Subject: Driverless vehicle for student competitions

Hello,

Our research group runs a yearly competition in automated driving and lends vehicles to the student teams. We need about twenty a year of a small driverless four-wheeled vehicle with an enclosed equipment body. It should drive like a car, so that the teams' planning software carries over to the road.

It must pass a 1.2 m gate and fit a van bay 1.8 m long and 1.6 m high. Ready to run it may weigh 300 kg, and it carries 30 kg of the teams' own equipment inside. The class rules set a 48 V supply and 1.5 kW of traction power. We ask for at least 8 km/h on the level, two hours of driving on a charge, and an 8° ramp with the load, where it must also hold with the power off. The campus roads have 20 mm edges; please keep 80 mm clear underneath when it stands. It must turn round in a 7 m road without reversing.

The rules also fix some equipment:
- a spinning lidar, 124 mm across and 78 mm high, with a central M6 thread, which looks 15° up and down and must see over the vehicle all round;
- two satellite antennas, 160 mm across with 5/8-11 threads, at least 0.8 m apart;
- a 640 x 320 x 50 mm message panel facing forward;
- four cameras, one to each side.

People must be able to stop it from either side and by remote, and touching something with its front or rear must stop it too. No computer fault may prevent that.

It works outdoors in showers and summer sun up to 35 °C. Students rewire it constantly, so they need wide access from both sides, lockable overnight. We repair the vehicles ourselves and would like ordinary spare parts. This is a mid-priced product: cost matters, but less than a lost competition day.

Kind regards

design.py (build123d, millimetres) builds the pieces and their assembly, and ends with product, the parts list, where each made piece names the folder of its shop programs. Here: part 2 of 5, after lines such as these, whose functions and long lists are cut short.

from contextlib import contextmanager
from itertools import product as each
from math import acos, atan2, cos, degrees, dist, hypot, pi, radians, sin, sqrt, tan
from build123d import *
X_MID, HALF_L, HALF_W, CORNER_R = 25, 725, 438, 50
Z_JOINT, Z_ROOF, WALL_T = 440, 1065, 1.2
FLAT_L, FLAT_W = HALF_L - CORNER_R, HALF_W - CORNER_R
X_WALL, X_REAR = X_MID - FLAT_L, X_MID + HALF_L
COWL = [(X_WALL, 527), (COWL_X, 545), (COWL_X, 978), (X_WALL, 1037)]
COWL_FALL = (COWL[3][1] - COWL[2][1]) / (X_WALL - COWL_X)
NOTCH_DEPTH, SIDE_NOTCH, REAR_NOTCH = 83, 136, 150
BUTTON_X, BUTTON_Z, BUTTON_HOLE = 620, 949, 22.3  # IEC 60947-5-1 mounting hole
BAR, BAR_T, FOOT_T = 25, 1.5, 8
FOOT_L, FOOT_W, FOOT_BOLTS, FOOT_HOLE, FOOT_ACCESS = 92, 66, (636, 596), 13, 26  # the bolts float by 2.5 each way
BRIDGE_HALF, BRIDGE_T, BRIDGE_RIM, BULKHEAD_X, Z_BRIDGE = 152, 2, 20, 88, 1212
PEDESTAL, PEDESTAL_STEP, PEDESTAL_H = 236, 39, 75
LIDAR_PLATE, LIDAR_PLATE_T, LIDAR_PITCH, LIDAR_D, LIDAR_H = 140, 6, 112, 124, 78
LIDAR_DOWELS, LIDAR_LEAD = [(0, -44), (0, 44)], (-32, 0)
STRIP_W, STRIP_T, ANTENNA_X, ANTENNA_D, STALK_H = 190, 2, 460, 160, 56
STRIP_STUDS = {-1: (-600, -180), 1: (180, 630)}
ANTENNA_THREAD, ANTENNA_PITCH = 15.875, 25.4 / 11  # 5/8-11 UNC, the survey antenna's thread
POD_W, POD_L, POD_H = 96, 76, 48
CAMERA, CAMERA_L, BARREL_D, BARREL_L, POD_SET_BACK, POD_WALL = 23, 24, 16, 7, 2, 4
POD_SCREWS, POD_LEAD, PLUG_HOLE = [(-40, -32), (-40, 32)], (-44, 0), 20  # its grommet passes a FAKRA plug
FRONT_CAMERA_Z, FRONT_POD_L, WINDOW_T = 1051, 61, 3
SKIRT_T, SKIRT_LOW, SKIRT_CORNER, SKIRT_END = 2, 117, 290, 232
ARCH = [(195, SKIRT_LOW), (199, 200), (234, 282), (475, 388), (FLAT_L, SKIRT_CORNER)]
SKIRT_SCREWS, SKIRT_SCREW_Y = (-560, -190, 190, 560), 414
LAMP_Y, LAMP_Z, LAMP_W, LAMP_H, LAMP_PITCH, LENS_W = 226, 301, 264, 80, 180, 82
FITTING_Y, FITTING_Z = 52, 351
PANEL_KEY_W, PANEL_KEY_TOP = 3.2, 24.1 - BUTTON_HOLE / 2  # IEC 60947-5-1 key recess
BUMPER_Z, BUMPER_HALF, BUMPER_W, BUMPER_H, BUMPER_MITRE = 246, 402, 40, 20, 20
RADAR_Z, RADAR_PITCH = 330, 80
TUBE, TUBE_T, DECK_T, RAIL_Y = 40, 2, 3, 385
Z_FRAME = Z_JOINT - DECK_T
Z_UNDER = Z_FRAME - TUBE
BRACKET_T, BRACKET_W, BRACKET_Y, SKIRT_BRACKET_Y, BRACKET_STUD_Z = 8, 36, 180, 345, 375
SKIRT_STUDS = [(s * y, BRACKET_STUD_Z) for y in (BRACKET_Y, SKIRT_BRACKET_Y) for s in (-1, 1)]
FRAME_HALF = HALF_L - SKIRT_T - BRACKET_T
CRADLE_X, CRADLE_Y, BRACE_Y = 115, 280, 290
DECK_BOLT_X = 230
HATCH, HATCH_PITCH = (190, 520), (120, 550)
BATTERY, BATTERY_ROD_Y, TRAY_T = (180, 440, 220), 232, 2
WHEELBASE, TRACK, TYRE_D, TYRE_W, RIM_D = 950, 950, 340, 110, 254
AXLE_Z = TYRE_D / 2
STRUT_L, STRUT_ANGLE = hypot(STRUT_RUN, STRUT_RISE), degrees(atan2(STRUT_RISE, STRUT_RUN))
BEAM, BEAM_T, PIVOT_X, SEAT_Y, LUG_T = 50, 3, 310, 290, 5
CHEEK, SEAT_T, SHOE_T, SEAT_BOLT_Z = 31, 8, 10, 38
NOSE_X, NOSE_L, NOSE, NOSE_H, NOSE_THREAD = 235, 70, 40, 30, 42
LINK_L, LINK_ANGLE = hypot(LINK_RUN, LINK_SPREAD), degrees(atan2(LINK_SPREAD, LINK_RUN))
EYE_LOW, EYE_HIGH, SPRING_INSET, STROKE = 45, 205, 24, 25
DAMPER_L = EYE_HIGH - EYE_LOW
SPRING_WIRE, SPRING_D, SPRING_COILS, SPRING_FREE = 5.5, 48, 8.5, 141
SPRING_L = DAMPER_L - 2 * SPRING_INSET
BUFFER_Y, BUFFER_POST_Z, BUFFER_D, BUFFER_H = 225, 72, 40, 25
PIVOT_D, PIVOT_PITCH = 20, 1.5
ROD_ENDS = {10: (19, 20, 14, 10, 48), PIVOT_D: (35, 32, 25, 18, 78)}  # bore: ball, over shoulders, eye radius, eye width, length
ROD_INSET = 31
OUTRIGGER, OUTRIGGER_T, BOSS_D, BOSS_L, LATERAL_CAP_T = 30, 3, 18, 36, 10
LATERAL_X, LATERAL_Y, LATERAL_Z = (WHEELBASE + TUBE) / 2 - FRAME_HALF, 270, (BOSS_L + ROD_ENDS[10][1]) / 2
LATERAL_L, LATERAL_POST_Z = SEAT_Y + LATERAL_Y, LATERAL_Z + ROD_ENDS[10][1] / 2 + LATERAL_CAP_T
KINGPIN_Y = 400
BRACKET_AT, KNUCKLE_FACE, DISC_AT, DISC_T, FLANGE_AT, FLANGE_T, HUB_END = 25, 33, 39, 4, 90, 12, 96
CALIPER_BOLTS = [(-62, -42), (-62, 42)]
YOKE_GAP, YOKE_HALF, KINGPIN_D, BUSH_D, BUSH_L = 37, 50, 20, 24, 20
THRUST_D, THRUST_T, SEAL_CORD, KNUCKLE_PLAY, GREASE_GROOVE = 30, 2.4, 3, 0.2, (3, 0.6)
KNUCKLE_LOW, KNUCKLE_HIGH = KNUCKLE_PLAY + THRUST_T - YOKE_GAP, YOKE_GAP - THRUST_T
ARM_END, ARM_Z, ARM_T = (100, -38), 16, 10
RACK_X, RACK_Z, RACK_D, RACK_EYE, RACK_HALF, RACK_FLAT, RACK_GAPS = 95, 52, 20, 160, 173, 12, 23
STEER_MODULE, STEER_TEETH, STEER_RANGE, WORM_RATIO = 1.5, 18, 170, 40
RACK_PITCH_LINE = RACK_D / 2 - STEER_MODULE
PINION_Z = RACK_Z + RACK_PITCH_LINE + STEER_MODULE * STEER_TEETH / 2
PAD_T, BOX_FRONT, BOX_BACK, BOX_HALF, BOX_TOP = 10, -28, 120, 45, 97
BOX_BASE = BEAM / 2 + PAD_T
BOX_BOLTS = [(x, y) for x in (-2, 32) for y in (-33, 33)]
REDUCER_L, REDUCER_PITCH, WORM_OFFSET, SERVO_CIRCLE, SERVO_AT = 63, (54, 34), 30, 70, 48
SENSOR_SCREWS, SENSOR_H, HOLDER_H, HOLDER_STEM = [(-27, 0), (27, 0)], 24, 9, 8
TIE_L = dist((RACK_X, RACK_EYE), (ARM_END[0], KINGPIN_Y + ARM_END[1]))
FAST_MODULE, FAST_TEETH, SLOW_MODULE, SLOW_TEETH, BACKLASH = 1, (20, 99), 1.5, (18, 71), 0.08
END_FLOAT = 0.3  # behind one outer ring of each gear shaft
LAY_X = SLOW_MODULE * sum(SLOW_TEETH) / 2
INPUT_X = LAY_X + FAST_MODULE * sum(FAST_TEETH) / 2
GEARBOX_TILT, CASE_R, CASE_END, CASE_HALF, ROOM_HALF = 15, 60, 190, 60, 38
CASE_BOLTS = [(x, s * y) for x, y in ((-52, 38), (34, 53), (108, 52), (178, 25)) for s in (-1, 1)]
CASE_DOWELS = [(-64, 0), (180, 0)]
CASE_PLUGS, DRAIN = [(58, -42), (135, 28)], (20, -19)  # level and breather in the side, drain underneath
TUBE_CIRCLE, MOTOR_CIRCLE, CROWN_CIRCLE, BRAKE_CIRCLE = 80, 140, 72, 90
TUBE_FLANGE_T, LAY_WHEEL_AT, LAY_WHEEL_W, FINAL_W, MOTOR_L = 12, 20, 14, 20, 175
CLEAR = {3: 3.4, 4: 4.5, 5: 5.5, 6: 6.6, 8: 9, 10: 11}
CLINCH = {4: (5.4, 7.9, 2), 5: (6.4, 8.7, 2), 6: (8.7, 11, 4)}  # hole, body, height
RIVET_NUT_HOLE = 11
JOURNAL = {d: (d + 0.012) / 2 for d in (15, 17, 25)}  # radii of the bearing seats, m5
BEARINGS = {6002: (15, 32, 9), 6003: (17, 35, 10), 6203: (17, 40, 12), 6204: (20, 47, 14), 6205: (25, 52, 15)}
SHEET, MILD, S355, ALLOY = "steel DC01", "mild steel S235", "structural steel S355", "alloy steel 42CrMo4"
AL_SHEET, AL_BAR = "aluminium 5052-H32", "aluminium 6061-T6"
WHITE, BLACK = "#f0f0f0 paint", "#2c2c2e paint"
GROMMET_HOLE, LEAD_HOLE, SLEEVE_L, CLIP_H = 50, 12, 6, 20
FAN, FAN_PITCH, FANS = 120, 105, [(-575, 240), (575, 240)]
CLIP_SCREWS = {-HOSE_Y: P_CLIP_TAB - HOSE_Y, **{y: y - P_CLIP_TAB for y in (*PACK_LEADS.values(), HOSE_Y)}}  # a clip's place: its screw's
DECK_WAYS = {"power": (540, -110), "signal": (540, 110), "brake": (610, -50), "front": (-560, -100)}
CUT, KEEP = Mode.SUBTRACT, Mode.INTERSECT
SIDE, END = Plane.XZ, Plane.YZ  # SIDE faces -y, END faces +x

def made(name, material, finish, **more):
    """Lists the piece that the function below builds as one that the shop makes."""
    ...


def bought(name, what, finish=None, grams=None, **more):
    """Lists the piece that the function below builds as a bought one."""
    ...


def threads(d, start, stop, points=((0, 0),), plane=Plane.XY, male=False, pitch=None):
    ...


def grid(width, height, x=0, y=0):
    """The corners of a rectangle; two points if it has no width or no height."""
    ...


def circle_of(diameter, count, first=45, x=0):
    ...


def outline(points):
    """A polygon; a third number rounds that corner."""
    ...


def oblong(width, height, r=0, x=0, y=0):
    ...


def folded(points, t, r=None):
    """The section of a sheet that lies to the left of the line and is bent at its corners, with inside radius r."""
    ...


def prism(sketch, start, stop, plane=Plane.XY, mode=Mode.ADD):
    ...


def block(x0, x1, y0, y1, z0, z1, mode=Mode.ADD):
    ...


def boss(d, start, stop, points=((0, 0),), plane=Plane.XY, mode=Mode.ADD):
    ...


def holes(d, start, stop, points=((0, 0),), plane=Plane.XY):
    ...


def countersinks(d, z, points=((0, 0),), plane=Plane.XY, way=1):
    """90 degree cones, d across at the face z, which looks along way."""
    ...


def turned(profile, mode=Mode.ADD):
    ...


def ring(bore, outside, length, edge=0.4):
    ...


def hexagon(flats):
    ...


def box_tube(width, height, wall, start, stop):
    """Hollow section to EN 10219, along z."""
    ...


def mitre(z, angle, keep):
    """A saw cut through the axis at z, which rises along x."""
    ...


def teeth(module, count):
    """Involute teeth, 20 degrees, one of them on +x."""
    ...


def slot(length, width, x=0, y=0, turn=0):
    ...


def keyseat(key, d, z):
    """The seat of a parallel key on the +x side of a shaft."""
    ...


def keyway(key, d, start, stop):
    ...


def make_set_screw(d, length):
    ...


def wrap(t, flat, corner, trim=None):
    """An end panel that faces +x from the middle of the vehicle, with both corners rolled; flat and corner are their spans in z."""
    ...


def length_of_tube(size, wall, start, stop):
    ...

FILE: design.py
@made("Pedestal", "PA12", WHITE)
def make_pedestal():
    wall, columns = 3, grid(LIDAR_PITCH, LIDAR_PITCH)
    slope = degrees(atan2((PEDESTAL - LIDAR_PLATE - 8) / 2, PEDESTAL_H - PEDESTAL_STEP))
    with BuildPart() as p:
        prism(oblong(PEDESTAL, PEDESTAL), 0, PEDESTAL_STEP)
        extrude(p.faces().sort_by(Axis.Z)[-1], amount=PEDESTAL_H - PEDESTAL_STEP, taper=slope)
        fillet([e for e in p.edges() if e.bounding_box().size.Z > 1], 5)
        room = oblong(PEDESTAL - 2 * wall, PEDESTAL - 2 * wall)
        prism(room, 0, PEDESTAL_STEP - 2, mode=CUT)
        extrude(Plane.XY.offset(PEDESTAL_STEP - 2) * room, amount=PEDESTAL_H - PEDESTAL_STEP - 2, taper=slope, mode=CUT)
        boss(18, 0, PEDESTAL_H, columns)
        holes(7, 0, PEDESTAL_H, columns)
        holes(104, 0, PEDESTAL_H)
    return p.part


@made("Lidar plate", AL_BAR, "black anodised aluminium")
def make_lidar_plate():
    with BuildPart() as p:
        prism(oblong(LIDAR_PLATE, LIDAR_PLATE, 3), 0, LIDAR_PLATE_T)
        holes(CLEAR[6], 0, LIDAR_PLATE_T, [(0, 0), *grid(LIDAR_PITCH, LIDAR_PITCH)])
        countersinks(13.44, LIDAR_PLATE_T, grid(LIDAR_PITCH, LIDAR_PITCH))
        holes(4, 0, LIDAR_PLATE_T, LIDAR_DOWELS)
        holes(20, 0, LIDAR_PLATE_T, [LIDAR_LEAD])
    return p.part


LIDAR = "16-line lidar, 360 degrees at 10 Hz, 12 V 12 W, Ethernet"


@bought("Lidar base", LIDAR, "#2b3440 paint", 500, material="aluminium", threads=threads(6, 0, 12))
def make_lidar_base():
    with BuildPart() as p:
        turned([(0, 0), (LIDAR_D / 2, 0, 1), (LIDAR_D / 2, 18, 1), (0, 18)])
        holes(6, 0, 12)
        holes(4.1, 0, 8, LIDAR_DOWELS)
        boss(14, -12, 0, [LIDAR_LEAD])
    return p.part


@bought("Lidar window", LIDAR, "#16304a plastic", 250, material="PC")
def make_lidar_window():
    with BuildPart() as p:
        boss(LIDAR_D - 3, 18, LIDAR_H - 20)
    return p.part


@bought("Lidar cap", LIDAR, "#35589c paint", 120, material="aluminium")
def make_lidar_cap():
    with BuildPart() as p:
        boss(LIDAR_D, LIDAR_H - 20, LIDAR_H)
        fillet(p.edges().sort_by(Axis.Z)[-1], 5)
    return p.part


def roof_strip(side, end):
    with BuildPart() as p:
        prism(oblong(abs(end) - BULKHEAD_X - 1, STRIP_W, 2, (end + side * (BULKHEAD_X + 1)) / 2), 0, STRIP_T)
        holes(16.5, 0, STRIP_T, [(side * ANTENNA_X, 0)])
        holes(4, 0, STRIP_T, [(x, 0) for x in STRIP_STUDS[side]])
    return p.part


@made("Front roof strip", AL_SHEET, BLACK)
def make_front_roof_strip():
    return roof_strip(-1, X_WALL)


@made("Rear roof strip", AL_SHEET, BLACK)
def make_rear_roof_strip():
    return roof_strip(1, X_REAR - NOTCH_DEPTH)


STALK = [(4, -21), (8, -21, 1.3), (8, -3), (6.5, -3), (6.5, 0), (19, 0), (19, 4), (12, 11), (12, STALK_H, 0.5), (6.3, STALK_H),
         (6.3, STALK_H + 4), (ANTENNA_THREAD / 2, STALK_H + 4), (ANTENNA_THREAD / 2, STALK_H + 20, 1.5), (4, STALK_H + 20)]


@made("Antenna stalk", AL_BAR, "black anodised aluminium",
      threads=threads(16, -21, -3, male=True) + threads(ANTENNA_THREAD, STALK_H + 20, STALK_H + 4, male=True, pitch=ANTENNA_PITCH))
def make_antenna_stalk():
    with BuildPart() as p:
        turned(STALK)
    return p.part


@bought("Antenna", "GNSS survey antenna 160 mm, 5/8-11 thread, MCX socket inside the mount", "#e6e4c4 plastic", 380, material="ASA", threads=threads(ANTENNA_THREAD, 0, 22, pitch=ANTENNA_PITCH))
def make_antenna():
    r = ANTENNA_D / 2
    with BuildPart() as p:
        with BuildSketch(Plane.XZ):
            with BuildLine():
                Polyline((0, 42), (0, 0), (15, 0), (22, 7), (42, 12), (46, 17), (r, 25), (r, 29))
                RadiusArc((r, 29), (0, 42), -260)
            make_face()
        revolve(axis=Axis.Z)
        holes(ANTENNA_THREAD, 0, 22)
    return p.part


AERIAL_THREAD = threads(12, 0, -12, male=True)


@bought("Router aerial", "puck aerial 48 x 22 for 4G and WLAN, M12 stud, two coaxial leads with SMA plugs", "black plastic", 90, material="ASA", threads=AERIAL_THREAD)
def make_router_aerial():
    with BuildPart() as p:
        turned([(0, 0), (4, 0), (4, -12), (6, -12, 0.5), (6, 0), (24, 0), (22, 22, 4), (0, 22)])
    return p.part


@bought("Remote aerial", "puck aerial 48 x 22 for 2.4 GHz, M12 stud, coaxial lead with an SMA plug", "black plastic", 60, material="ASA", threads=AERIAL_THREAD)
def make_remote_aerial():
    return make_router_aerial()


@made("Camera housing", "PA12", "#2c2c2e plastic")
def make_camera_housing():
    half, middle = CAMERA / 2 + 0.2, -POD_L / 2 - POD_SET_BACK
    with BuildPart() as p:
        prism(oblong(POD_L, POD_W, 5, middle), 0, POD_H)
        fillet(p.edges().group_by(Axis.Z)[-1], 4)
        prism(oblong(POD_L - 2 * POD_WALL, POD_W - 2 * POD_WALL, 2, middle), 0, POD_H - POD_WALL, mode=CUT)
        block(-POD_L, -POD_WALL, -half - 3, half + 3, 0, POD_H - 2)
        prism(oblong(POD_L - 2 * POD_WALL, 2 * half, 0, middle), 0, POD_H / 2 + half, mode=CUT)
        boss(11, 0, POD_H - 2, POD_SCREWS)
        holes(3.3, 0, 16, POD_SCREWS)
        holes(BARREL_D + 0.5, middle, 0, [(0, POD_H / 2)], END)
    return p.part


@made("Front camera housing", "PA12", "#2c2c2e plastic")
def make_front_camera_housing():
    half, top, low = CAMERA / 2 + 0.2, Z_ROOF + STRIP_T - FRONT_CAMERA_Z, COWL[3][1] + 1 - FRONT_CAMERA_Z
    with BuildPart() as p:
        prism(outline([(0, low), (0, top), (-FRONT_POD_L, top, 4), (-FRONT_POD_L, low - 20, 3), (-20 / COWL_FALL, low - 20)]), -60, 60, SIDE)
        block(POD_WALL - FRONT_POD_L, 0, -half, half, -half, half, CUT)
        holes(3.3, -16, 0, [(y, 0) for _, y in POD_SCREWS], END)
        holes(BARREL_D + 0.5, -FRONT_POD_L, 0, plane=END)
    return p.part


# ---------------------------------------------------------------- skirts and bumpers, about the middle of the vehicle
@made("Side skirt", AL_SHEET, BLACK)
def make_side_skirt():
    top = Z_FRAME - 10
    with BuildPart() as p:
        with BuildSketch(SIDE.offset(HALF_W)):
            with BuildLine():
                Line((0, SKIRT_LOW), ARCH[0])
                ThreePointArc(*ARCH[:3])
                ThreePointArc(*ARCH[2:])
                Polyline(ARCH[-1], (FLAT_L, top), (0, top))
                mirror(about=Plane.YZ)
            make_face()
        extrude(amount=SKIRT_T, dir=(0, 1, 0))
        prism(folded([(32 - HALF_W, Z_FRAME), (-HALF_W, Z_FRAME), (-HALF_W, top)], SKIRT_T), -FLAT_L, FLAT_L, END)
        holes(CLEAR[6], top, Z_FRAME, [(x, -SKIRT_SCREW_Y) for x in SKIRT_SCREWS])
    return p.part


BRACE_Z = AXLE_Z - TUBE / 2 - 1 - SKIRT_T


@made("Skirt brace", AL_SHEET, BLACK)
def make_skirt_brace():  # ties the low panel to the battery's cradle
    with BuildPart() as p:
        prism(folded([(SKIRT_T - HALF_W, 25), (SKIRT_T - HALF_W, 0), (18 - BRACE_Y, 0)], SKIRT_T), -TUBE / 2, TUBE / 2, END)
        prism(slot(13, CLEAR[8], 0, -BRACE_Y, 90), 0, SKIRT_T, mode=CUT)
    return p.part


def end_skirt():
    slope = Plane((FLAT_L, 0, SKIRT_CORNER), z_dir=(SKIRT_END - SKIRT_CORNER, 0, SKIRT_T - CORNER_R))
    wrap(SKIRT_T, (SKIRT_END, Z_FRAME), (SKIRT_END - 5, Z_FRAME), slope)
    holes(15, 0, HALF_L, grid(2 * BRACKET_Y, 0, 0, BUMPER_Z), END)
    holes(6, 0, HALF_L, SKIRT_STUDS, END)
    holes(LEAD_HOLE, 0, HALF_L, grid(2 * LAMP_Y, 0, 0, LAMP_Z), END)
    holes(8, 0, HALF_L, [(0, BUMPER_Z)], END)
    holes(CLEAR[5], 0, HALF_L, grid(LAMP_PITCH, 0, -LAMP_Y, LAMP_Z) + grid(LAMP_PITCH, 0, LAMP_Y, LAMP_Z), END)


@made("Rear skirt", AL_SHEET, BLACK)
def make_rear_skirt():
    with BuildPart() as p:
        end_skirt()
        holes(BUTTON_HOLE, 0, HALF_L, grid(2 * FITTING_Y, 0, 0, FITTING_Z), END)
        prism(oblong(PANEL_KEY_W, PANEL_KEY_TOP, 0, -FITTING_Y, FITTING_Z + PANEL_KEY_TOP / 2), 0, HALF_L, END, CUT)
    return p.part


@made("Front skirt", AL_SHEET, BLACK)
def make_front_skirt():
    with BuildPart() as p:
        end_skirt()
        holes(CLEAR[5], 0, HALF_L, grid(RADAR_PITCH, 0, 0, RADAR_Z), END)
        holes(LEAD_HOLE, 0, HALF_L, [(0, RADAR_Z)], END)
    return p.part


@made("Bumper bar", MILD, BLACK)
def make_bumper_bar():
    with BuildPart() as p:
        box_tube(BUMPER_W, BUMPER_H, TUBE_T, -BUMPER_HALF - 20, BUMPER_HALF + 20)
        mitre(-BUMPER_HALF, BUMPER_MITRE, Keep.TOP)
        mitre(BUMPER_HALF, -BUMPER_MITRE, Keep.BOTTOM)
        holes(RIVET_NUT_HOLE, -BUMPER_W, 0, grid(0, 2 * BRACKET_Y), END)
        holes(8, -BUMPER_W, BUMPER_W, plane=END)
    return p.part


@bought("Bumper plug", "ribbed plug for 40 x 20 x 2 tube, 20 degree face", "#2c2c2e plastic", 6, material="LDPE")
def make_bumper_plug():
    with BuildPart() as p:
        prism(oblong(BUMPER_W, BUMPER_H, 2 * TUBE_T), -20, 20)
        mitre(0, -BUMPER_MITRE, Keep.TOP)
        prism(oblong(BUMPER_W - 2 * TUBE_T, BUMPER_H - 2 * TUBE_T, TUBE_T), -20, 20)
        mitre(3, -BUMPER_MITRE, Keep.BOTTOM)
    return p.part


@bought("Safety edge", "self-adhesive safety contact edge 16 x 12, 780 long, 8k2", "#2c2c2e rubber", 150, material="rubber EPDM")
def make_safety_edge():
    with BuildPart() as p:
        prism(outline([(0, -6), (16, -6, 5), (16, 6, 5), (0, 6)]), 12 - BUMPER_HALF, BUMPER_HALF - 12)
        boss(7, -BUMPER_W - SLEEVE_L, 0, plane=END)  # the sleeve of its lead
    return p.part


# ---------------------------------------------------------------- chassis frame
BODY_BOLTS = [s * x for x in FOOT_BOLTS for s in (-1, 1)]
SKIRT_NUTS = list(each(SKIRT_SCREWS, (-SKIRT_SCREW_Y, SKIRT_SCREW_Y)))  # on top of the deck: the skirts are screwed on from below


@made("Frame rail", MILD, BLACK)
def make_frame_rail():
    with BuildPart() as p:
        box_tube(TUBE, TUBE, TUBE_T, -FRAME_HALF, FRAME_HALF)
        holes(RIVET_NUT_HOLE, 0, TUBE, grid(0, 2 * DECK_BOLT_X), END)
        holes(FOOT_HOLE, 0, TUBE, [(0, z) for z in BODY_BOLTS], END)
        holes(FOOT_ACCESS, -TUBE, 0, [(0, z) for z in BODY_BOLTS], END)  # screws and washers pass the lower wall
    return p.part


@made("Cross member", MILD, BLACK)
def make_cross_member():
    with BuildPart() as p:
        box_tube(TUBE, TUBE, TUBE_T, TUBE / 2 - RAIL_Y, RAIL_Y - TUBE / 2)
        holes(3.3, -TUBE, 0, [(0, y) for y in CLIP_SCREWS.values()], SIDE)  # those without a clip are drains
    return p.part


@made("Cradle hanger", MILD, BLACK)
def make_cradle_hanger():
    return length_of_tube(TUBE, TUBE_T, 0, Z_UNDER - AXLE_Z - TUBE / 2)


@made("Cradle beam", MILD, BLACK)
def make_cradle_beam():
    with BuildPart() as p:
        box_tube(TUBE, TUBE, TUBE_T, -CRADLE_Y - 30, CRADLE_Y + 30)
        holes(RIVET_NUT_HOLE, 0, TUBE, grid(0, 2 * BRACE_Y), END)
    return p.part


@made("Buffer post", MILD, BLACK)
def make_buffer_post():
    return length_of_tube(TUBE, TUBE_T, 0, Z_UNDER - AXLE_Z - BUFFER_POST_Z)


def post_cap(t, thread):
    with BuildPart() as p:
        prism(oblong(TUBE, TUBE, 4), -t, 0)
        holes(thread, -t, 0)
    return p.part


@made("Post cap", MILD, BLACK, threads=threads(8, 0, -BRACKET_T))
def make_post_cap():
    return post_cap(BRACKET_T, 8)


@made("Lateral post", MILD, BLACK)
def make_lateral_post():
    return length_of_tube(TUBE, TUBE_T, 0, Z_UNDER - AXLE_Z - LATERAL_POST_Z)


@made("Lateral post cap", MILD, BLACK, threads=threads(10, 0, -LATERAL_CAP_T))
def make_lateral_post_cap():
    return post_cap(LATERAL_CAP_T, 10)


@made("Outrigger", S355, BLACK)
def make_outrigger():  # carries the lateral rod on the axle
    with BuildPart() as p:
        box_tube(OUTRIGGER, OUTRIGGER, OUTRIGGER_T, -TUBE / 2, -LATERAL_X - CHEEK)
        holes(BOSS_D, -OUTRIGGER, OUTRIGGER, plane=END)
    return p.part


LATERAL_BOSS = [(5, 0), (BOSS_D / 2 - 0.1, 0, 0.5), (BOSS_D / 2 - 0.1, BOSS_L, 0.5), (5, BOSS_L)]


@made("Lateral rod boss", S355, BLACK, threads=threads(10, BOSS_L, 0))
def make_lateral_rod_boss():
    with BuildPart() as p:
        turned(LATERAL_BOSS)
    return p.part


def lug(bore, radius, reach):
    with BuildPart() as p:
        block(0, reach, -radius, radius, -LUG_T / 2, LUG_T / 2)
        boss(2 * radius, -LUG_T / 2, LUG_T / 2)
        holes(bore + 0.5, -LUG_T, LUG_T)
    return p.part


@made("Damper lug", S355, BLACK)
def make_damper_lug():
    return lug(10, 15, Z_UNDER - AXLE_Z - EYE_HIGH)


@made("Pivot lug", S355, BLACK)
def make_pivot_lug():
    return lug(PIVOT_D, 18, WHEELBASE / 2 - PIVOT_X - CRADLE_X - TUBE / 2)


@made("Bumper bracket", S355, BLACK)
def make_bumper_bracket():
    half = BRACKET_W / 2
    with BuildPart() as p:
        prism(outline([(-half, SKIRT_END + 1, 4), (half, SKIRT_END + 1, 4), (half, Z_FRAME - 8), (-half, Z_FRAME - 8)]), 0, BRACKET_T)
        holes(CLEAR[8], 0, BRACKET_T, [(0, BUMPER_Z)])
        holes(CLEAR[6], 0, BRACKET_T, [(0, BRACKET_STUD_Z)])
    return p.part


@made("Bumper strut", MILD, BLACK)
def make_bumper_strut():  # leads a knock from the bracket's foot into the cross member over the axle
    with BuildPart() as p:
        box_tube(BAR, BAR, BAR_T, -BAR, STRUT_L + BAR)
        mitre(0, STRUT_ANGLE, Keep.TOP)
        mitre(STRUT_L, STRUT_ANGLE, Keep.BOTTOM)
        holes(4, -BAR, 0, [(0, BAR)], END)  # vent and drain
    return p.part


@made("Skirt bracket", S355, BLACK)
def make_skirt_bracket():
    with BuildPart() as p:
        prism(outline([(-12, BRACKET_STUD_Z - 12, 4), (12, BRACKET_STUD_Z - 12, 4), (12, Z_FRAME - 16), (-12, Z_FRAME - 16)]), 0, BRACKET_T)
        holes(CLEAR[6] + 0.4, 0, BRACKET_T, [(0, BRACKET_STUD_Z)])
    return p.part


@made("Battery tray", SHEET, BLACK)
def make_battery_tray():
    half = CRADLE_X - TUBE / 2
    with BuildPart() as p:
        prism(folded([(-half, 30), (-half, 0), (half, 0), (half, 30)], TRAY_T), -250, 250, SIDE)
        holes(CLINCH[6][0], 0, TRAY_T, grid(0, 2 * BATTERY_ROD_Y))
        holes(100, 0, TRAY_T, [(0, y) for y in (-140, 0, 140)])
    return p.part


@made("Battery clamp", MILD, BLACK)
def make_battery_clamp():
    with BuildPart() as p:
        box_tube(BAR, BAR, BAR_T, -BATTERY_ROD_Y - 14, BATTERY_ROD_Y + 14)
        holes(CLEAR[6], -BAR, BAR, grid(0, 2 * BATTERY_ROD_Y), END)
    return p.part


@made("Deck", AL_SHEET, BLACK)
def make_deck():
    with BuildPart() as p:
        prism(oblong(2 * HALF_L, 2 * HALF_W, CORNER_R), -DECK_T, 0)
        prism(oblong(*HATCH, 5), -DECK_T, 0, mode=CUT)
        holes(15, -DECK_T, 0, grid(2 * DECK_BOLT_X, 2 * RAIL_Y))
        holes(FOOT_HOLE, -DECK_T, 0, list(each(BODY_BOLTS, (-RAIL_Y, RAIL_Y))))
        holes(CLINCH[6][0], -DECK_T, 0, SKIRT_NUTS)
        for d, points in DECK_NUTS.items():
            holes(CLINCH[d][0], -DECK_T, 0, points)
        holes(GROMMET_HOLE, -DECK_T, 0, list(DECK_WAYS.values()))
        holes(FAN - 8, -DECK_T, 0, FANS)
    return p.part


@made("Battery hatch", AL_SHEET, BLACK)
def make_battery_hatch():
    with BuildPart() as p:
        prism(oblong(HATCH[0] + 40, HATCH[1] + 56, 10), 0, DECK_T)
        holes(CLEAR[6], 0, DECK_T, grid(*HATCH_PITCH))
    return p.part


@bought("Lashing eye", "eye bolt DIN 580 M6, 75 kg", "zinc steel", 50, material="steel", threads=threads(6, 0, -13, male=True))
def make_lashing_eye():  # four hold the hatch down, and take the payload's straps
    with BuildPart() as p:
        turned([(0, -13), (3, -13, 0.5), (3, 0), (10, 0), (10, 6, 2), (0, 6)])
        with Locations((0, 0, 19)):
            Torus(14, 4, rotation=(90, 0, 0))
    return p.part


# ---------------------------------------------------------------- suspension, alike at both axles
def axle_cheek():
    prism(outline([(-CHEEK, -CHEEK, 10), (CHEEK, -CHEEK), (CHEEK, CHEEK), (13, EYE_LOW + 14, 10), (-13, EYE_LOW + 14, 10), (-CHEEK, CHEEK, 10)]), -LUG_T / 2, LUG_T / 2)
    holes(10.5, -LUG_T, LUG_T, [(0, EYE_LOW)])


@made("Front axle cheek", S355, BLACK)
def make_front_axle_cheek():
    with BuildPart() as p:
        axle_cheek()
        prism(oblong(BEAM + 0.3, BEAM + 0.3, 2 * BEAM_T), -LUG_T, LUG_T, mode=CUT)
    return p.part


@made("Rear axle cheek", S355, BLACK)
def make_rear_axle_cheek():
    with BuildPart() as p:
        axle_cheek()
        holes(BEAM + 0.3, -LUG_T, LUG_T)
    return p.part


@made("Axle seat", S355, BLACK)
def make_axle_seat():
    with BuildPart() as p:
        prism(oblong(50, 2 * SEAT_BOLT_Z + 30, 6), 0, SEAT_T)
        holes(CLEAR[10], 0, SEAT_T, grid(0, 2 * SEAT_BOLT_Z))
    return p.part


@made("Link shoe", S355, BLACK, threads=threads(10, 0, -SHOE_T, grid(0, 2 * SEAT_BOLT_Z)))
def make_link_shoe():
    with BuildPart() as p:
        prism(oblong(56, 2 * SEAT_BOLT_Z + 30, 10), -SHOE_T, 0)
        holes(10, -SHOE_T, 0, grid(0, 2 * SEAT_BOLT_Z))
    return p.part


@made("Trailing link", S355, BLACK)
def make_trailing_link():
    with BuildPart() as p:
        box_tube(BAR, BAR, TUBE_T, -BAR, LINK_L + BAR)
        mitre(0, -LINK_ANGLE, Keep.TOP)
        mitre(LINK_L, 90 - LINK_ANGLE, Keep.BOTTOM)
    return p.part


@made("Link nose", S355, BLACK, threads=threads(PIVOT_D, NOSE_L / 2, NOSE_L / 2 - NOSE_THREAD, pitch=PIVOT_PITCH))
def make_link_nose():
    with BuildPart() as p:
        Box(NOSE, NOSE_H, NOSE_L)
        holes(PIVOT_D, NOSE_L / 2 - NOSE_THREAD, NOSE_L / 2)
        holes(PIVOT_D - PIVOT_PITCH, -NOSE_L / 2, 0)
    return p.part


def eye(size):
    """The outer ring of a spherical plain bearing about z."""
    ball, _, radius, width, _ = ROD_ENDS[size]
    boss(2 * radius, -width / 2, width / 2)
    Sphere(ball / 2 + 0.03, mode=CUT)


def rod_end(size):
    _, _, radius, _, length = ROD_ENDS[size]
    with BuildPart() as p:
        boss(0.8 * size, radius - 3, radius + 3, plane=END)
        boss(size, radius + 3, length, plane=END)
        eye(size)
    return p.part


def joint_ball(size):
    ball, width, shoulder = *ROD_ENDS[size][:2], 0.6 * size + 1
    with BuildPart() as p:
        Sphere(ball / 2)
        turned([(0, -width / 2), (shoulder, -width / 2, 0.5), (shoulder, width / 2, 0.5), (0, width / 2)])
        holes(size, -width, width)
    return p.part


ROD_END, PIVOT_END = "rod end M10, male, with a wide ball", "rod end M20 x 1.5, male, with a wide ball"


@bought("Rod end", ROD_END, "zinc steel", 50, material="steel", threads=threads(10, 17, 48, plane=END, male=True))
def make_rod_end():
    return rod_end(10)


@bought("Rod end ball", ROD_END, "steel", 18, material="steel")
def make_rod_end_ball():
    return joint_ball(10)


@bought("Pivot end", PIVOT_END, "zinc steel", 280, material="steel", threads=threads(PIVOT_D, 28, 78, plane=END, male=True, pitch=PIVOT_PITCH))
def make_pivot_end():
    return rod_end(PIVOT_D)


@bought("Pivot ball", PIVOT_END, "steel", 105, material="steel")
def make_pivot_ball():
    return joint_ball(PIVOT_D)


def link_rod_profile(centres):
    """A solid 16 mm bar, tapped M10 at both ends."""
    a, b = ROD_INSET, centres - ROD_INSET
    return [(5, a), (8, a, 0.5), (8, b, 0.5), (5, b), (5, b - 22), (4.25, b - 22), (4.25, b - 28), (0, b - 30.5), (0, a + 30.5), (4.25, a + 28), (4.25, a + 22), (5, a + 22)]


def link_rod_threads(centres):
    return threads(10, ROD_INSET, ROD_INSET + 22) + threads(10, centres - ROD_INSET, centres - ROD_INSET - 22)


@made("Lateral rod", "steel C45", "zinc steel", threads=link_rod_threads(LATERAL_L))
def make_lateral_rod():
    with BuildPart() as p:
        turned(link_rod_profile(LATERAL_L))
    return p.part


DAMPER = "coil-over damper, 185 extended, 50 stroke, spherical eyes"


@bought("Damper body", DAMPER, "black paint", 260, material="steel", threads=threads(30, 19, 45, plane=END, male=True, pitch=1.5))
def make_damper_body():
    with BuildPart() as p:
        boss(9, 11, 20, plane=END)
        boss(30, 19, 94, plane=END)
        holes(24.1, 52 - STROKE, 60 + STROKE, plane=END)
        holes(10.1, 60, 94, plane=END)
        eye(10)
    return p.part


@bought("Damper rod", DAMPER, "chrome", 160, material="steel")
def make_damper_rod():
    with BuildPart() as p:
        boss(9, 11, 20, plane=END)
        boss(10, 20, DAMPER_L - 55, plane=END)
        boss(24, DAMPER_L - 60, DAMPER_L - 52, plane=END)
        boss(SPRING_D + 2, SPRING_INSET - 4, SPRING_INSET, plane=END)
        boss(SPRING_D - 2 * SPRING_WIRE - 1, SPRING_INSET, SPRING_INSET + 6, plane=END)
        eye(10)
    return p.part


@bought("Damper ball", DAMPER, "steel", 18, material="steel")
def make_damper_ball():
    return joint_ball(10)


@bought("Spring collar", "preload collar M30 x 1.5 for a coil-over", "aluminium", 25, material="aluminium", threads=threads(30, -5, 6, pitch=1.5))
def make_spring_collar():
    with BuildPart() as p:
        boss(SPRING_D + 2, -5, 0)
        boss(SPRING_D - 2 * SPRING_WIRE - 1, 0, 6)
        holes(30, -5, 6)
    return p.part


@made("Road spring", "spring steel", "black paint")
def make_road_spring():
    with BuildPart() as p:
        boss(SPRING_D, 0, SPRING_L)
        holes(SPRING_D - 2 * SPRING_WIRE, 0, SPRING_L)
    return p.part


@bought("Bump stop", "rubber buffer 40 x 25, 55 Shore A, with an M8 stud", "black rubber", 55, material="rubber NR", threads=threads(8, 0, -12, male=True))
def make_bump_stop():
    with BuildPart() as p:
        turned([(0, -12), (4, -12, 0.5), (4, 0), (BUFFER_D / 2, 0), (BUFFER_D / 2, BUFFER_H, 2), (0, BUFFER_H)])
    return p.part


# ---------------------------------------------------------------- front axle
YOKE_BACK, YOKE_THROAT, STOP_SCREW = -52, -38, (16, ARM_Z + ARM_T / 2)
STOP_SCREWS = grid(2 * STOP_SCREW[0], 0, 0, STOP_SCREW[1])
KINGPIN_SCREW = (0, -(YOKE_GAP + YOKE_HALF) / 2)


@made("Front beam", S355, BLACK)
def make_front_beam():
    return length_of_tube(BEAM, BEAM_T, -KINGPIN_Y - YOKE_BACK, KINGPIN_Y + YOKE_BACK)


@made("Yoke", S355, BLACK, threads=threads(8, -YOKE_BACK, -YOKE_THROAT, STOP_SCREWS, SIDE) + threads(6, BEAM / 2, KINGPIN_D / 2, [KINGPIN_SCREW], END))
def make_yoke():
    with BuildPart() as p:
        prism(outline([(YOKE_BACK, -YOKE_HALF), (20, -YOKE_HALF), (20, -YOKE_GAP - 1), (19, -YOKE_GAP), (YOKE_THROAT, -YOKE_GAP, 8.5),
                       (YOKE_THROAT, YOKE_GAP, 8.5), (19, YOKE_GAP), (20, YOKE_GAP + 1), (20, YOKE_HALF), (YOKE_BACK, YOKE_HALF)]), -BEAM / 2, BEAM / 2, END)
        holes(KINGPIN_D, -YOKE_HALF, YOKE_HALF)
        countersinks(KINGPIN_D + 1, YOKE_HALF)
        holes(8, -YOKE_THROAT, -YOKE_BACK, STOP_SCREWS, SIDE)
        holes(6, 0, BEAM / 2, [KINGPIN_SCREW], END)
    return p.part


@made("Knuckle", S355, BLACK, threads=threads(6, 20, BUSH_D / 2, plane=END))
def make_knuckle():
    with BuildPart() as p:
        prism(outline([(-20, -20, 16), (20, -20, 16), (20, KNUCKLE_FACE), (-20, KNUCKLE_FACE)]), KNUCKLE_LOW, KNUCKLE_HIGH)
        holes(BUSH_D, KNUCKLE_LOW, KNUCKLE_HIGH)
        countersinks(BUSH_D + 1, KNUCKLE_HIGH)
        countersinks(BUSH_D + 1, KNUCKLE_LOW, way=-1)
        holes(25, -KNUCKLE_FACE, -15, plane=SIDE)
        holes(6, 0, 20, plane=END)  # grease goes in between the bushes
    return p.part


SHAFT_SHOULDER = HUB_END - 2
SHAFT_END = [(8, SHAFT_SHOULDER), (8, HUB_END + 27, 1.3), (0, HUB_END + 27)]
SHAFT_THREAD = threads(16, HUB_END + 27, HUB_END + 1, male=True)
INNER_BEARING, OUTER_BEARING = DISC_AT + DISC_T, HUB_END - BEARINGS[6204][2]
SPINDLE = [(0, 16), (12.52, 16, 1), (12.52, KNUCKLE_FACE), (16, KNUCKLE_FACE), (16, INNER_BEARING, 0.5), (12.495, INNER_BEARING),
           (12.495, OUTER_BEARING - 4, 0.5), (9.995, OUTER_BEARING - 4), (9.995, SHAFT_SHOULDER, 0.5), *SHAFT_END]  # seats g6


@made("Spindle", S355, "steel", threads=SHAFT_THREAD)
def make_spindle():
    with BuildPart() as p:
        turned(SPINDLE)
    return p.part


@made("Steering arm", S355, BLACK, threads=threads(10, ARM_T / 2, -ARM_T / 2, [ARM_END]))
def make_steering_arm():  # its heel meets the stop screw squarely
    x, y = ARM_END
    with BuildPart() as p:
        prism(outline([(20, -4), (23, -15, 2), (36, -8, 6), (55, -13, 15), (x - 7, y - 9), (x + 8, y + 8), (58, 13, 20), (20, 20)]), -ARM_T / 2, ARM_T / 2)
        boss(26, -ARM_T / 2, ARM_T / 2, [ARM_END])
        holes(10, -ARM_T, ARM_T, [ARM_END])
    return p.part


KINGPIN_R = KINGPIN_D / 2 - 0.02
KINGPIN_END = -YOKE_HALF - 0.3  # the nut tightens on this shoulder, and so leaves the yoke's ears unbent
KINGPIN = [(0, KINGPIN_END - 23), (6, KINGPIN_END - 23, 1.2), (6, KINGPIN_END), (KINGPIN_R, KINGPIN_END, 1),
           (KINGPIN_R, YOKE_HALF - 3), (9.5, YOKE_HALF - 3), (9.5, YOKE_HALF), (14, YOKE_HALF), (14, YOKE_HALF + 5, 1), (0, YOKE_HALF + 5)]
KINGPIN_FLATS = 24


@made("Kingpin", ALLOY, "steel", threads=threads(12, KINGPIN_END - 23, KINGPIN_END - 3, male=True))
def make_kingpin():
    with BuildPart() as p:
        turned(KINGPIN)
        for s in (-1, 1):
            block(s * KINGPIN_FLATS / 2, s * 15, -15, 15, YOKE_HALF, YOKE_HALF + 5, CUT)
    return p.part


BUSH_PRESS = 0.05  # a bush's bore closes by about as much when it is pressed in
KINGPIN_BORE, KINGPIN_SEAT = (KINGPIN_D + BUSH_PRESS) / 2, (BUSH_D + BUSH_PRESS) / 2
KINGPIN_BUSH = [(KINGPIN_BORE, -BUSH_L, 0.4), (KINGPIN_SEAT, -BUSH_L, 0.4), (KINGPIN_SEAT, 0), (THRUST_D / 2, 0), (THRUST_D / 2, THRUST_T, 0.3), (KINGPIN_BORE, THRUST_T, 0.4)]


@made("Kingpin bush", "phosphor bronze", "bronze")
def make_kingpin_bush():  # its flange carries the corner's weight, and its groove leads the grease there
    width, depth = GREASE_GROOVE
    with BuildPart() as p:
        turned(KINGPIN_BUSH)
        block(0, KINGPIN_D / 2 + depth, -width / 2, width / 2, -BUSH_L, THRUST_T, CUT)
    return p.part


@bought("Kingpin seal", "ORING 30x3", material="rubber NBR")
def make_kingpin_seal():  # round a bush's flange, between knuckle and yoke
    with BuildPart() as p:
        Torus((THRUST_D + SEAL_CORD) / 2, SEAL_CORD / 2)
    return p.part

@bought("Grease nipple", "grease nipple DIN 71412 A M6 x 1", "zinc steel", 3, material="steel", threads=threads(6, 0, -5.5, male=True))
def make_grease_nipple():
    with BuildPart() as p:
        turned([(0, -5.5), (3, -5.5, 0.5), (3, 3), (2.2, 5), (2.2, 6), (3.25, 7), (3.25, 8), (2, 10), (0, 10)])
        prism(hexagon(7), 0, 3)
    return p.part


def caliper_fork(root):
    prism(outline([(root, -28), (root, 28), (-50, 54, 10), (-74, 54, 10), (-74, 30), (-54, 30, 3), (-54, -30, 3), (-74, -30), (-74, -54, 10), (-50, -54, 10)]), 0, BRACKET_T)


@made("Front caliper bracket", S355, BLACK, threads=threads(8, BRACKET_T, 0, CALIPER_BOLTS))
def make_front_caliper_bracket():
    with BuildPart() as p:
        caliper_fork(-20)
        holes(8, 0, BRACKET_T, CALIPER_BOLTS)
    return p.part


# ---------------------------------------------------------------- steering gear
@made("Steering pad", S355, BLACK, threads=threads(8, PAD_T, 0, BOX_BOLTS))
def make_steering_pad():
    with BuildPart() as p:
        prism(oblong(64, 2 * BOX_HALF, 5, 14), 0, PAD_T)
        holes(8, 0, PAD_T, BOX_BOLTS)
    return p.part


REDUCER_SCREWS = grid(*REDUCER_PITCH, 0, PINION_Z)
SENSOR_HOLES = [(y, PINION_Z) for y, _ in SENSOR_SCREWS]


@made("Steering housing", AL_BAR, "aluminium",
      threads=threads(6, BOX_FRONT, BOX_FRONT + 15, REDUCER_SCREWS, END) + threads(4, BOX_BACK, BOX_BACK - 10, SENSOR_HOLES, END))
def make_steering_housing():
    flank = [(BOX_FRONT, BOX_HALF, 3), (44, BOX_HALF, 3), (44, 25, 11), (74, 25, 11), (74, BOX_HALF, 3), (BOX_BACK, BOX_HALF, 3)]
    with BuildPart() as p:
        prism(outline([(x, -y, r) for x, y, r in flank] + flank[::-1]), BOX_BASE, BOX_TOP)
        holes(CLEAR[8], BOX_BASE, BOX_TOP, BOX_BOLTS)
        holes(BEARINGS[6003][1], BOX_FRONT, BOX_BACK, [(0, PINION_Z)], END)
        holes(26, -BOX_HALF, BOX_HALF, [(RACK_X, RACK_Z)], SIDE)
        for s, x in ((-1, BOX_FRONT), (1, BOX_BACK)):
            countersinks(BEARINGS[6003][1] + 1, x, [(0, PINION_Z)], END, s)
            countersinks(27, s * BOX_HALF, [(RACK_X, RACK_Z)], SIDE, s)
        holes(6, BOX_FRONT, BOX_FRONT + 15, REDUCER_SCREWS, END)
        holes(5, BOX_FRONT, BOX_FRONT + 18, REDUCER_SCREWS, END)
        holes(4, BOX_BACK - 10, BOX_BACK, SENSOR_HOLES, END)
        holes(3.3, BOX_BACK - 13, BOX_BACK, SENSOR_HOLES, END)
    return p.part


RACK_R = RACK_D / 2 - 0.02
RACK_SHOULDER = RACK_EYE - 16


@made("Rack", ALLOY, "steel", threads=threads(10, RACK_FLAT / 2, -RACK_FLAT / 2, grid(2 * RACK_EYE, 0)))
def make_rack():
    m, flank = STEER_MODULE, tan(radians(20))
    half = (pi * m / 2 + BACKLASH) / 2
    with BuildPart() as p:
        boss(2 * RACK_R, -RACK_HALF, RACK_HALF, plane=END)
        with BuildSketch(SIDE):
            with Locations((0, RACK_PITCH_LINE)), GridLocations(pi * m, 1, RACK_GAPS, 1):
                Polygon((1.25 * m * flank - half, -1.25 * m), (half - 1.25 * m * flank, -1.25 * m), (half + 1.5 * m * flank, 1.5 * m), (-half - 1.5 * m * flank, 1.5 * m), align=None)
        extrude(amount=RACK_D, both=True, mode=CUT)
        for s, t in each((-1, 1), (-1, 1)):
            block(s * RACK_SHOULDER, s * RACK_HALF, -RACK_D, RACK_D, t * RACK_FLAT / 2, t * RACK_D, CUT)
        holes(10, -RACK_D, RACK_D, grid(2 * RACK_EYE, 0))
    return p.part


RACK_BORE, RACK_SEAT = (RACK_D + BUSH_PRESS) / 2, (26 + BUSH_PRESS) / 2
RACK_BUSH = [(RACK_BORE, -22, 0.5), (RACK_SEAT, -22, 0.5), (RACK_SEAT, 0), (16, 0), (16, 8, 0.5), (RACK_BORE, 8, 0.5)]


@made("Rack bush", "phosphor bronze", "bronze")
def make_rack_bush():
    with BuildPart() as p:
        turned(RACK_BUSH)
    return p.part


@bought("Rack boot", "rubber bellows 32 to 20, 56 long", "black rubber", 15, material="rubber CR")
def make_rack_boot():
    inside = [(15.8, 1), (15.8, 8), *[(19 - 5 * (k % 2), 12 + 4.5 * k) for k in range(9)], (RACK_D / 2, 52), (RACK_D / 2, 56)]
    with BuildPart() as p:
        turned([(r + 1.5, z) for r, z in inside] + inside[::-1])
    return p.part


@bought("Boot clip", "ear clamp 35 x 5", "stainless steel", 3, material="stainless steel 304")
def make_boot_clip():
    with BuildPart() as p:
        boss(35.8, 0, 5)
        block(0, 20.5, -3, 3, 0, 5)
        holes(34.3, 0, 5)
    return p.part


PINION_KEY_AT, PINION_TIP = BOX_FRONT - 22, STEER_MODULE * (STEER_TEETH + 2) / 2
PINION_BEARINGS = (BOX_FRONT + 3, BOX_BACK - 13)
PINION_END = BOX_BACK - 2
HOLDER_FLOOR = PINION_END - HOLDER_STEM - 1
STEERING_PINION = [(0, BOX_FRONT - 38), (6.99, BOX_FRONT - 38, 0.5), (6.99, BOX_FRONT + 2), (JOURNAL[17], BOX_FRONT + 2, 0.5), (JOURNAL[17], BOX_FRONT + 13),
                   (10.5, BOX_FRONT + 13), (10.5, RACK_X - 10), (PINION_TIP, RACK_X - 10), (PINION_TIP, RACK_X + 10), (10.5, RACK_X + 10), (10.5, BOX_BACK - 13),
                   (JOURNAL[17], BOX_BACK - 13), (JOURNAL[17], PINION_END, 0.5), (3, PINION_END), (3, HOLDER_FLOOR), (0, HOLDER_FLOOR)]


def cut_teeth(module, count, start, stop):
    """Replaces the blank between start and stop by its toothed section."""
    holes(module * (count + 4), start, stop)
    prism(teeth(module, count), start, stop)


@made("Steering pinion", ALLOY, "steel")
def make_steering_pinion():
    with BuildPart() as p:
        turned(STEERING_PINION)
        cut_teeth(STEER_MODULE, STEER_TEETH, RACK_X - 10, RACK_X + 10)
        keyseat("motor", 14, PINION_KEY_AT)
    return p.part


@made("Tie rod", "steel C45", "zinc steel", threads=link_rod_threads(TIE_L))
def make_tie_rod():
    with BuildPart() as p:
        turned(link_rod_profile(TIE_L))
    return p.part


# The reducer's frame: z along its output from the mounting face, x along its worm, y up.
REDUCER = "worm reducer, 30 mm centres, 40:1, self-locking at rest, 14 mm hollow output"
WORM_AT = (WORM_OFFSET, REDUCER_L / 2)
SERVO_SCREWS = [(WORM_AT[0] + y, WORM_AT[1] + z) for y, z in circle_of(SERVO_CIRCLE, 4)]


@bought("Reducer case", REDUCER, "#8d99a6 paint", 850, material="aluminium", threads=threads(5, SERVO_AT, SERVO_AT - 10, SERVO_SCREWS, END))
def make_reducer_case():
    with BuildPart() as p:
        prism(oblong(76, 88, 10, 0, 8), 0, REDUCER_L)
        boss(34.9, -3, 0)
        prism(oblong(60, 60, 5, *WORM_AT), SERVO_AT - 11, SERVO_AT, END)
        holes(30, -3, 0)
        holes(25.1, 0, REDUCER_L - 2)
        holes(46.2, 21.9, 41.1)
        holes(14.2, -30.1, SERVO_AT, [WORM_AT], END)
        holes(20.2, 19.9, 26.1, [WORM_AT], END)
        holes(18.2, 26, SERVO_AT, [WORM_AT], END)
        holes(50, SERVO_AT - 3.5, SERVO_AT, [WORM_AT], END)
        holes(CLEAR[6], 0, REDUCER_L, grid(*REDUCER_PITCH))
        holes(5, SERVO_AT - 10, SERVO_AT, SERVO_SCREWS, END)
    return p.part


@bought("Reducer wheel", REDUCER, "bronze", 250, material="bronze")
def make_reducer_wheel():
    with BuildPart() as p:
        boss(25, 0.5, REDUCER_L - 3)
        boss(45.6, 22, 41)
        holes(14, 0, REDUCER_L)
        keyway("motor", 14, 0, REDUCER_L)
    return p.part


@bought("Reducer worm", REDUCER, "steel", 100, material="steel")
def make_reducer_worm():
    with BuildPart() as p:
        boss(14, -30, 20)
        boss(20, 20, 26)
        boss(18, 20, SERVO_AT - 4)
        holes(11, 22, SERVO_AT)
        block(0, 7.3, -2, 2, 22, SERVO_AT, CUT)
    return p.part


SERVO = "servo motor 60 mm, 48 V 200 W, 0.64 N m, with encoder"


@bought("Steering motor", SERVO, "black paint", 800, material="aluminium")
def make_steering_motor():
    with BuildPart() as p:
        prism(oblong(60, 60, 5), 0, 85)
        holes(15, 8, 85, circle_of(SERVO_CIRCLE + 4, 4))
        boss(54, 85, 110)
        boss(49.9, -3, 0)
        block(-10, 10, 28, 40, 60, 82)
        holes(CLEAR[5], 0, 8, circle_of(SERVO_CIRCLE, 4))
        holes(11.1, -3, 90)
        holes(30.4, 11.9, 72.1)
    return p.part


@bought("Steering rotor", SERVO, "steel", 250, material="steel")
def make_steering_rotor():
    with BuildPart() as p:
        boss(11, -25, 88)
        boss(30, 12, 72)
        block(0, 7, -2, 2, -23, -7)
    return p.part


@bought("Angle sensor", "absolute magnetic angle sensor, 360 degrees, 5 V", "black plastic", 45, material="PBT-GF30")
def make_angle_sensor():
    with BuildPart() as p:
        prism(slot(68, 40), 0, 4)
        boss(36, 4, SENSOR_H)
        boss(34.9, END_FLOAT - 3, 0)
        holes(30, -3, HOLDER_H - 1)
        holes(CLEAR[4], 0, 4, SENSOR_SCREWS)
    return p.part


MAGNET_HOLDER = [(0, -HOLDER_STEM), (2.97, -HOLDER_STEM, 0.5), (2.97, 0), (5.5, 0), (5.5, HOLDER_H, 0.3), (3.05, HOLDER_H), (3.05, HOLDER_H - 3), (0, HOLDER_H - 3)]


@made("Magnet holder", "brass C360", "brass")
def make_magnet_holder():  # keeps the magnet 6 clear of the steel pinion
    with BuildPart() as p:
        turned(MAGNET_HOLDER)
    return p.part


@bought("Sensor magnet", "NdFeB encoder magnet 6 x 3, magnetised across its diameter", "nickel", 0.6, material="steel")
def make_sensor_magnet():
    with BuildPart() as p:
        boss(6, 0, 3)
    return p.part


# ---------------------------------------------------------------- rear axle
SHAFT_SEATS = ((0, 6205), (LAY_X, 6203), (INPUT_X, 6002))
TUBE_SCREWS, MOTOR_SCREWS = circle_of(TUBE_CIRCLE, 4), circle_of(MOTOR_CIRCLE, 4, x=INPUT_X)


def case_half(s):
    """The half of the gearbox on the side s of its joint face."""
    with BuildSketch() as outside:
        Circle(CASE_R)
        add(outline([(0, -CASE_R), (CASE_END, -CASE_R, 12), (CASE_END, CASE_R, 12), (0, CASE_R)]))
        with Locations(*CASE_BOLTS[:2], CASE_DOWELS[0]):
            Circle(8)
        fillet([v for v in outside.vertices() if v.X < -1 and abs(hypot(v.X, v.Y) - CASE_R) < 0.01], 11)
    with BuildSketch() as room:
        for (x, _), r in zip(SHAFT_SEATS, (56, 55, 40)):
            with Locations((x, 0)):
                Circle(r)
    prism(outside.sketch, 0, s * CASE_HALF)
    prism(room.sketch, 0, s * ROOM_HALF, mode=CUT)
    for x, size in SHAFT_SEATS:
        _, d, width = BEARINGS[size]
        floor = ROOM_HALF + width + END_FLOAT * (s < 0)
        holes(d, 0, s * floor, [(x, 0)])
        holes(d - 6, 0, s * (floor + 2), [(x, 0)])
        countersinks(d + 1, s * ROOM_HALF, [(x, 0)], way=-s)
    holes(46, 0, s * CASE_HALF)
    holes(8, s * (CASE_HALF - 15), s * CASE_HALF, TUBE_SCREWS)
    holes(6.8, s * (CASE_HALF - 18), s * CASE_HALF, TUBE_SCREWS)


@made("Gearbox case", AL_BAR, "aluminium", threads=threads(8, CASE_HALF, CASE_HALF - 15, TUBE_SCREWS + MOTOR_SCREWS) + threads(6, 0, 17, CASE_BOLTS))
def make_gearbox_case():
    with BuildPart() as p:
        case_half(1)
        holes(26, 0, CASE_HALF, [(INPUT_X, 0)])
        holes(60, CASE_HALF - 3, CASE_HALF, [(INPUT_X, 0)])
        holes(8, CASE_HALF - 15, CASE_HALF, MOTOR_SCREWS)
        holes(6.8, CASE_HALF - 18, CASE_HALF, MOTOR_SCREWS)
        holes(6, 0, 17, CASE_BOLTS)
        holes(5, 0, 20, CASE_BOLTS)
        holes(6, 0, 10, CASE_DOWELS)
        holes(5.8, 0, 12, CASE_DOWELS)
    return p.part


@made("Gearbox cover", AL_BAR, "aluminium",
      threads=threads(8, -CASE_HALF, 15 - CASE_HALF, TUBE_SCREWS) + threads(10, -CASE_HALF, -ROOM_HALF, CASE_PLUGS, pitch=1)
      + threads(10, CASE_R, CASE_R - 9, [DRAIN], SIDE, pitch=1))
def make_gearbox_cover():
    with BuildPart() as p:
        case_half(-1)
        holes(CLEAR[6], -CASE_HALF, 0, CASE_BOLTS)
        holes(6.05, -12, 0, CASE_DOWELS)
        holes(5.8, -14, 0, CASE_DOWELS)
        holes(10, -CASE_HALF, -ROOM_HALF, CASE_PLUGS)
        holes(10, CASE_R - 14, CASE_R, [DRAIN], SIDE)
    return p.part


def oil_plug(height):
    with BuildPart() as p:
        boss(10, -10, 0)
        prism(hexagon(14), 0, 6)
        boss(11, 6, height)
    return p.part


@bought("Drain plug", "socket plug DIN 906 M10 x 1, with thread sealant", "zinc steel", 4, material="steel", threads=threads(10, 0, -8, male=True, pitch=1))
def make_drain_plug():
    return make_set_screw(10, 8)


@bought("Level plug", "plug M10 x 1 with seal", "zinc steel", 12, material="steel", threads=threads(10, 0, -10, male=True, pitch=1))
def make_level_plug():
    return oil_plug(7)


@bought("Breather", "breather and filler plug M10 x 1", "brass", 16, material="brass", threads=threads(10, 0, -10, male=True, pitch=1))
def make_breather():
    return oil_plug(16)


INPUT_TIP, INPUT_KEY_AT = FAST_MODULE * (FAST_TEETH[0] + 2) / 2, CASE_HALF + 14
INPUT_FACE = (LAY_WHEEL_AT - 1, LAY_WHEEL_AT + LAY_WHEEL_W + 1)
INPUT_SHAFT = [(0, -ROOM_HALF - 9), (JOURNAL[15], -ROOM_HALF - 9, 0.5), (JOURNAL[15], -ROOM_HALF), (8.7, -ROOM_HALF), (8.7, INPUT_FACE[0]), (INPUT_TIP, INPUT_FACE[0]),
               (INPUT_TIP, INPUT_FACE[1]), (8.7, INPUT_FACE[1]), (8.7, ROOM_HALF), (JOURNAL[15], ROOM_HALF), (JOURNAL[15], CASE_HALF - 2), (6.99, CASE_HALF - 1),
               (6.99, CASE_HALF + 27, 0.5), (0, CASE_HALF + 27)]


@made("Input shaft", ALLOY, "steel")
def make_input_shaft():
    with BuildPart() as p:
        turned(INPUT_SHAFT)
        cut_teeth(FAST_MODULE, FAST_TEETH[0], *INPUT_FACE)
        keyseat("motor", 14, INPUT_KEY_AT)
    return p.part


LAY_TIP, LAY_FACE = SLOW_MODULE * (SLOW_TEETH[0] + 2) / 2, (-FINAL_W / 2 - 1, FINAL_W / 2 + 1)
LAY_SEAT_END, LAY_HUB_D, LAY_HUB_L = LAY_WHEEL_AT + LAY_WHEEL_W, 34, 7
LAY_SEAT = LAY_WHEEL_AT - LAY_HUB_L
LAY_KEY_AT = (LAY_SEAT + LAY_SEAT_END) / 2
LAYSHAFT = [(0, -ROOM_HALF - 12), (JOURNAL[17], -ROOM_HALF - 12, 0.5), (JOURNAL[17], -ROOM_HALF), (11.5, -ROOM_HALF), (11.5, LAY_FACE[0]), (LAY_TIP, LAY_FACE[0]),
            (LAY_TIP, LAY_FACE[1]), (11.5, LAY_FACE[1]), (11.5, LAY_SEAT), (9.99, LAY_SEAT), (9.99, LAY_SEAT_END - 0.2, 0.3), (JOURNAL[17], LAY_SEAT_END - 0.2),
            (JOURNAL[17], ROOM_HALF + 12, 0.5), (0, ROOM_HALF + 12)]


@made("Layshaft", ALLOY, "steel")
def make_layshaft():
    with BuildPart() as p:
        turned(LAYSHAFT)
        cut_teeth(SLOW_MODULE, SLOW_TEETH[0], *LAY_FACE)
        keyseat("layshaft", 20, LAY_KEY_AT)
    return p.part


def gear_bore(d, start, stop):
    holes(d, start, stop)
    countersinks(d + 1, stop)
    countersinks(d + 1, start, way=-1)


@made("Layshaft wheel", ALLOY, "steel")
def make_layshaft_wheel():
    with BuildPart() as p:
        prism(teeth(FAST_MODULE, FAST_TEETH[1]), 0, LAY_WHEEL_W)
        boss(LAY_HUB_D, -LAY_HUB_L, 0)
        gear_bore(20, -LAY_HUB_L, LAY_WHEEL_W)
        keyway("layshaft", 20, -LAY_HUB_L, LAY_WHEEL_W)
    return p.part


LAY_SPACER = ring(17.1, 24, ROOM_HALF - LAY_SEAT_END, 0.3)


@made("Layshaft spacer", "steel C45", "steel")
def make_layshaft_spacer():
    with BuildPart() as p:
        turned(LAY_SPACER)
    return p.part


@made("Final wheel", ALLOY, "steel")
def make_final_wheel():
    with BuildPart() as p:
        prism(teeth(SLOW_MODULE, SLOW_TEETH[1]), 0, FINAL_W)
        gear_bore(56, 0, FINAL_W)
        holes(CLEAR[6], 0, FINAL_W, circle_of(CROWN_CIRCLE, 6, 0))
    return p.part


DIFFERENTIAL = "bevel differential gearbox, 200 N m, 25 mm journals"


@bought("Differential case", DIFFERENTIAL, "cast iron", 900, material="ductile iron", threads=threads(6, -10, -22, circle_of(CROWN_CIRCLE, 6, 0)))
def make_differential_case():
    end = ROOM_HALF + 15
    with BuildPart() as p:
        turned([(8.8, -end), (JOURNAL[25], -end, 0.5), (JOURNAL[25], -ROOM_HALF), (15.5, -ROOM_HALF), (15.5, -36), (30, -36, 6), (30, -22), (44, -22), (44, -10), (27.98, -10),
                (27.98, 16, 2), (15.5, 16), (15.5, ROOM_HALF), (JOURNAL[25], ROOM_HALF), (JOURNAL[25], end, 0.5), (8.8, end), (8.8, 34.05), (12.05, 34.05), (12.05, 11.95),
                (8.8, 11.95), (8.8, -11.95), (12.05, -11.95), (12.05, -34.05), (8.8, -34.05)])
        holes(6, -22, -10, circle_of(CROWN_CIRCLE, 6, 0))
    return p.part


SHAFT_FLATS, SHAFT_TIP, FLATS_END = 13, 14, 36


@bought("Side gear", DIFFERENTIAL, "steel", 45, material="steel")
def make_side_gear():
    with BuildPart() as p:
        boss(24, 12, 34)
        with BuildSketch():
            Circle(8.52)
            Rectangle(SHAFT_FLATS + 0.04, 20, mode=KEEP)
        extrude(amount=34, mode=CUT)
    return p.part


HUB_KEY_AT = 68
SHOULDER_RING_L = 8
SHOULDER_RING_AT = BRACKET_AT - BEARINGS[6205][2] - SHOULDER_RING_L
HALF_SHAFT = [(0, SHAFT_TIP - KINGPIN_Y), (8.5, SHAFT_TIP - KINGPIN_Y, 1), (8.5, 66 - KINGPIN_Y), (14, 72 - KINGPIN_Y), (14, SHOULDER_RING_AT),
              (JOURNAL[25], SHOULDER_RING_AT), (JOURNAL[25], BRACKET_AT - 1), (12.49, BRACKET_AT), (12.49, SHAFT_SHOULDER, 0.5), *SHAFT_END]
SHOULDER_RING = ring(25.06, 31.5, SHOULDER_RING_L, 0.2)
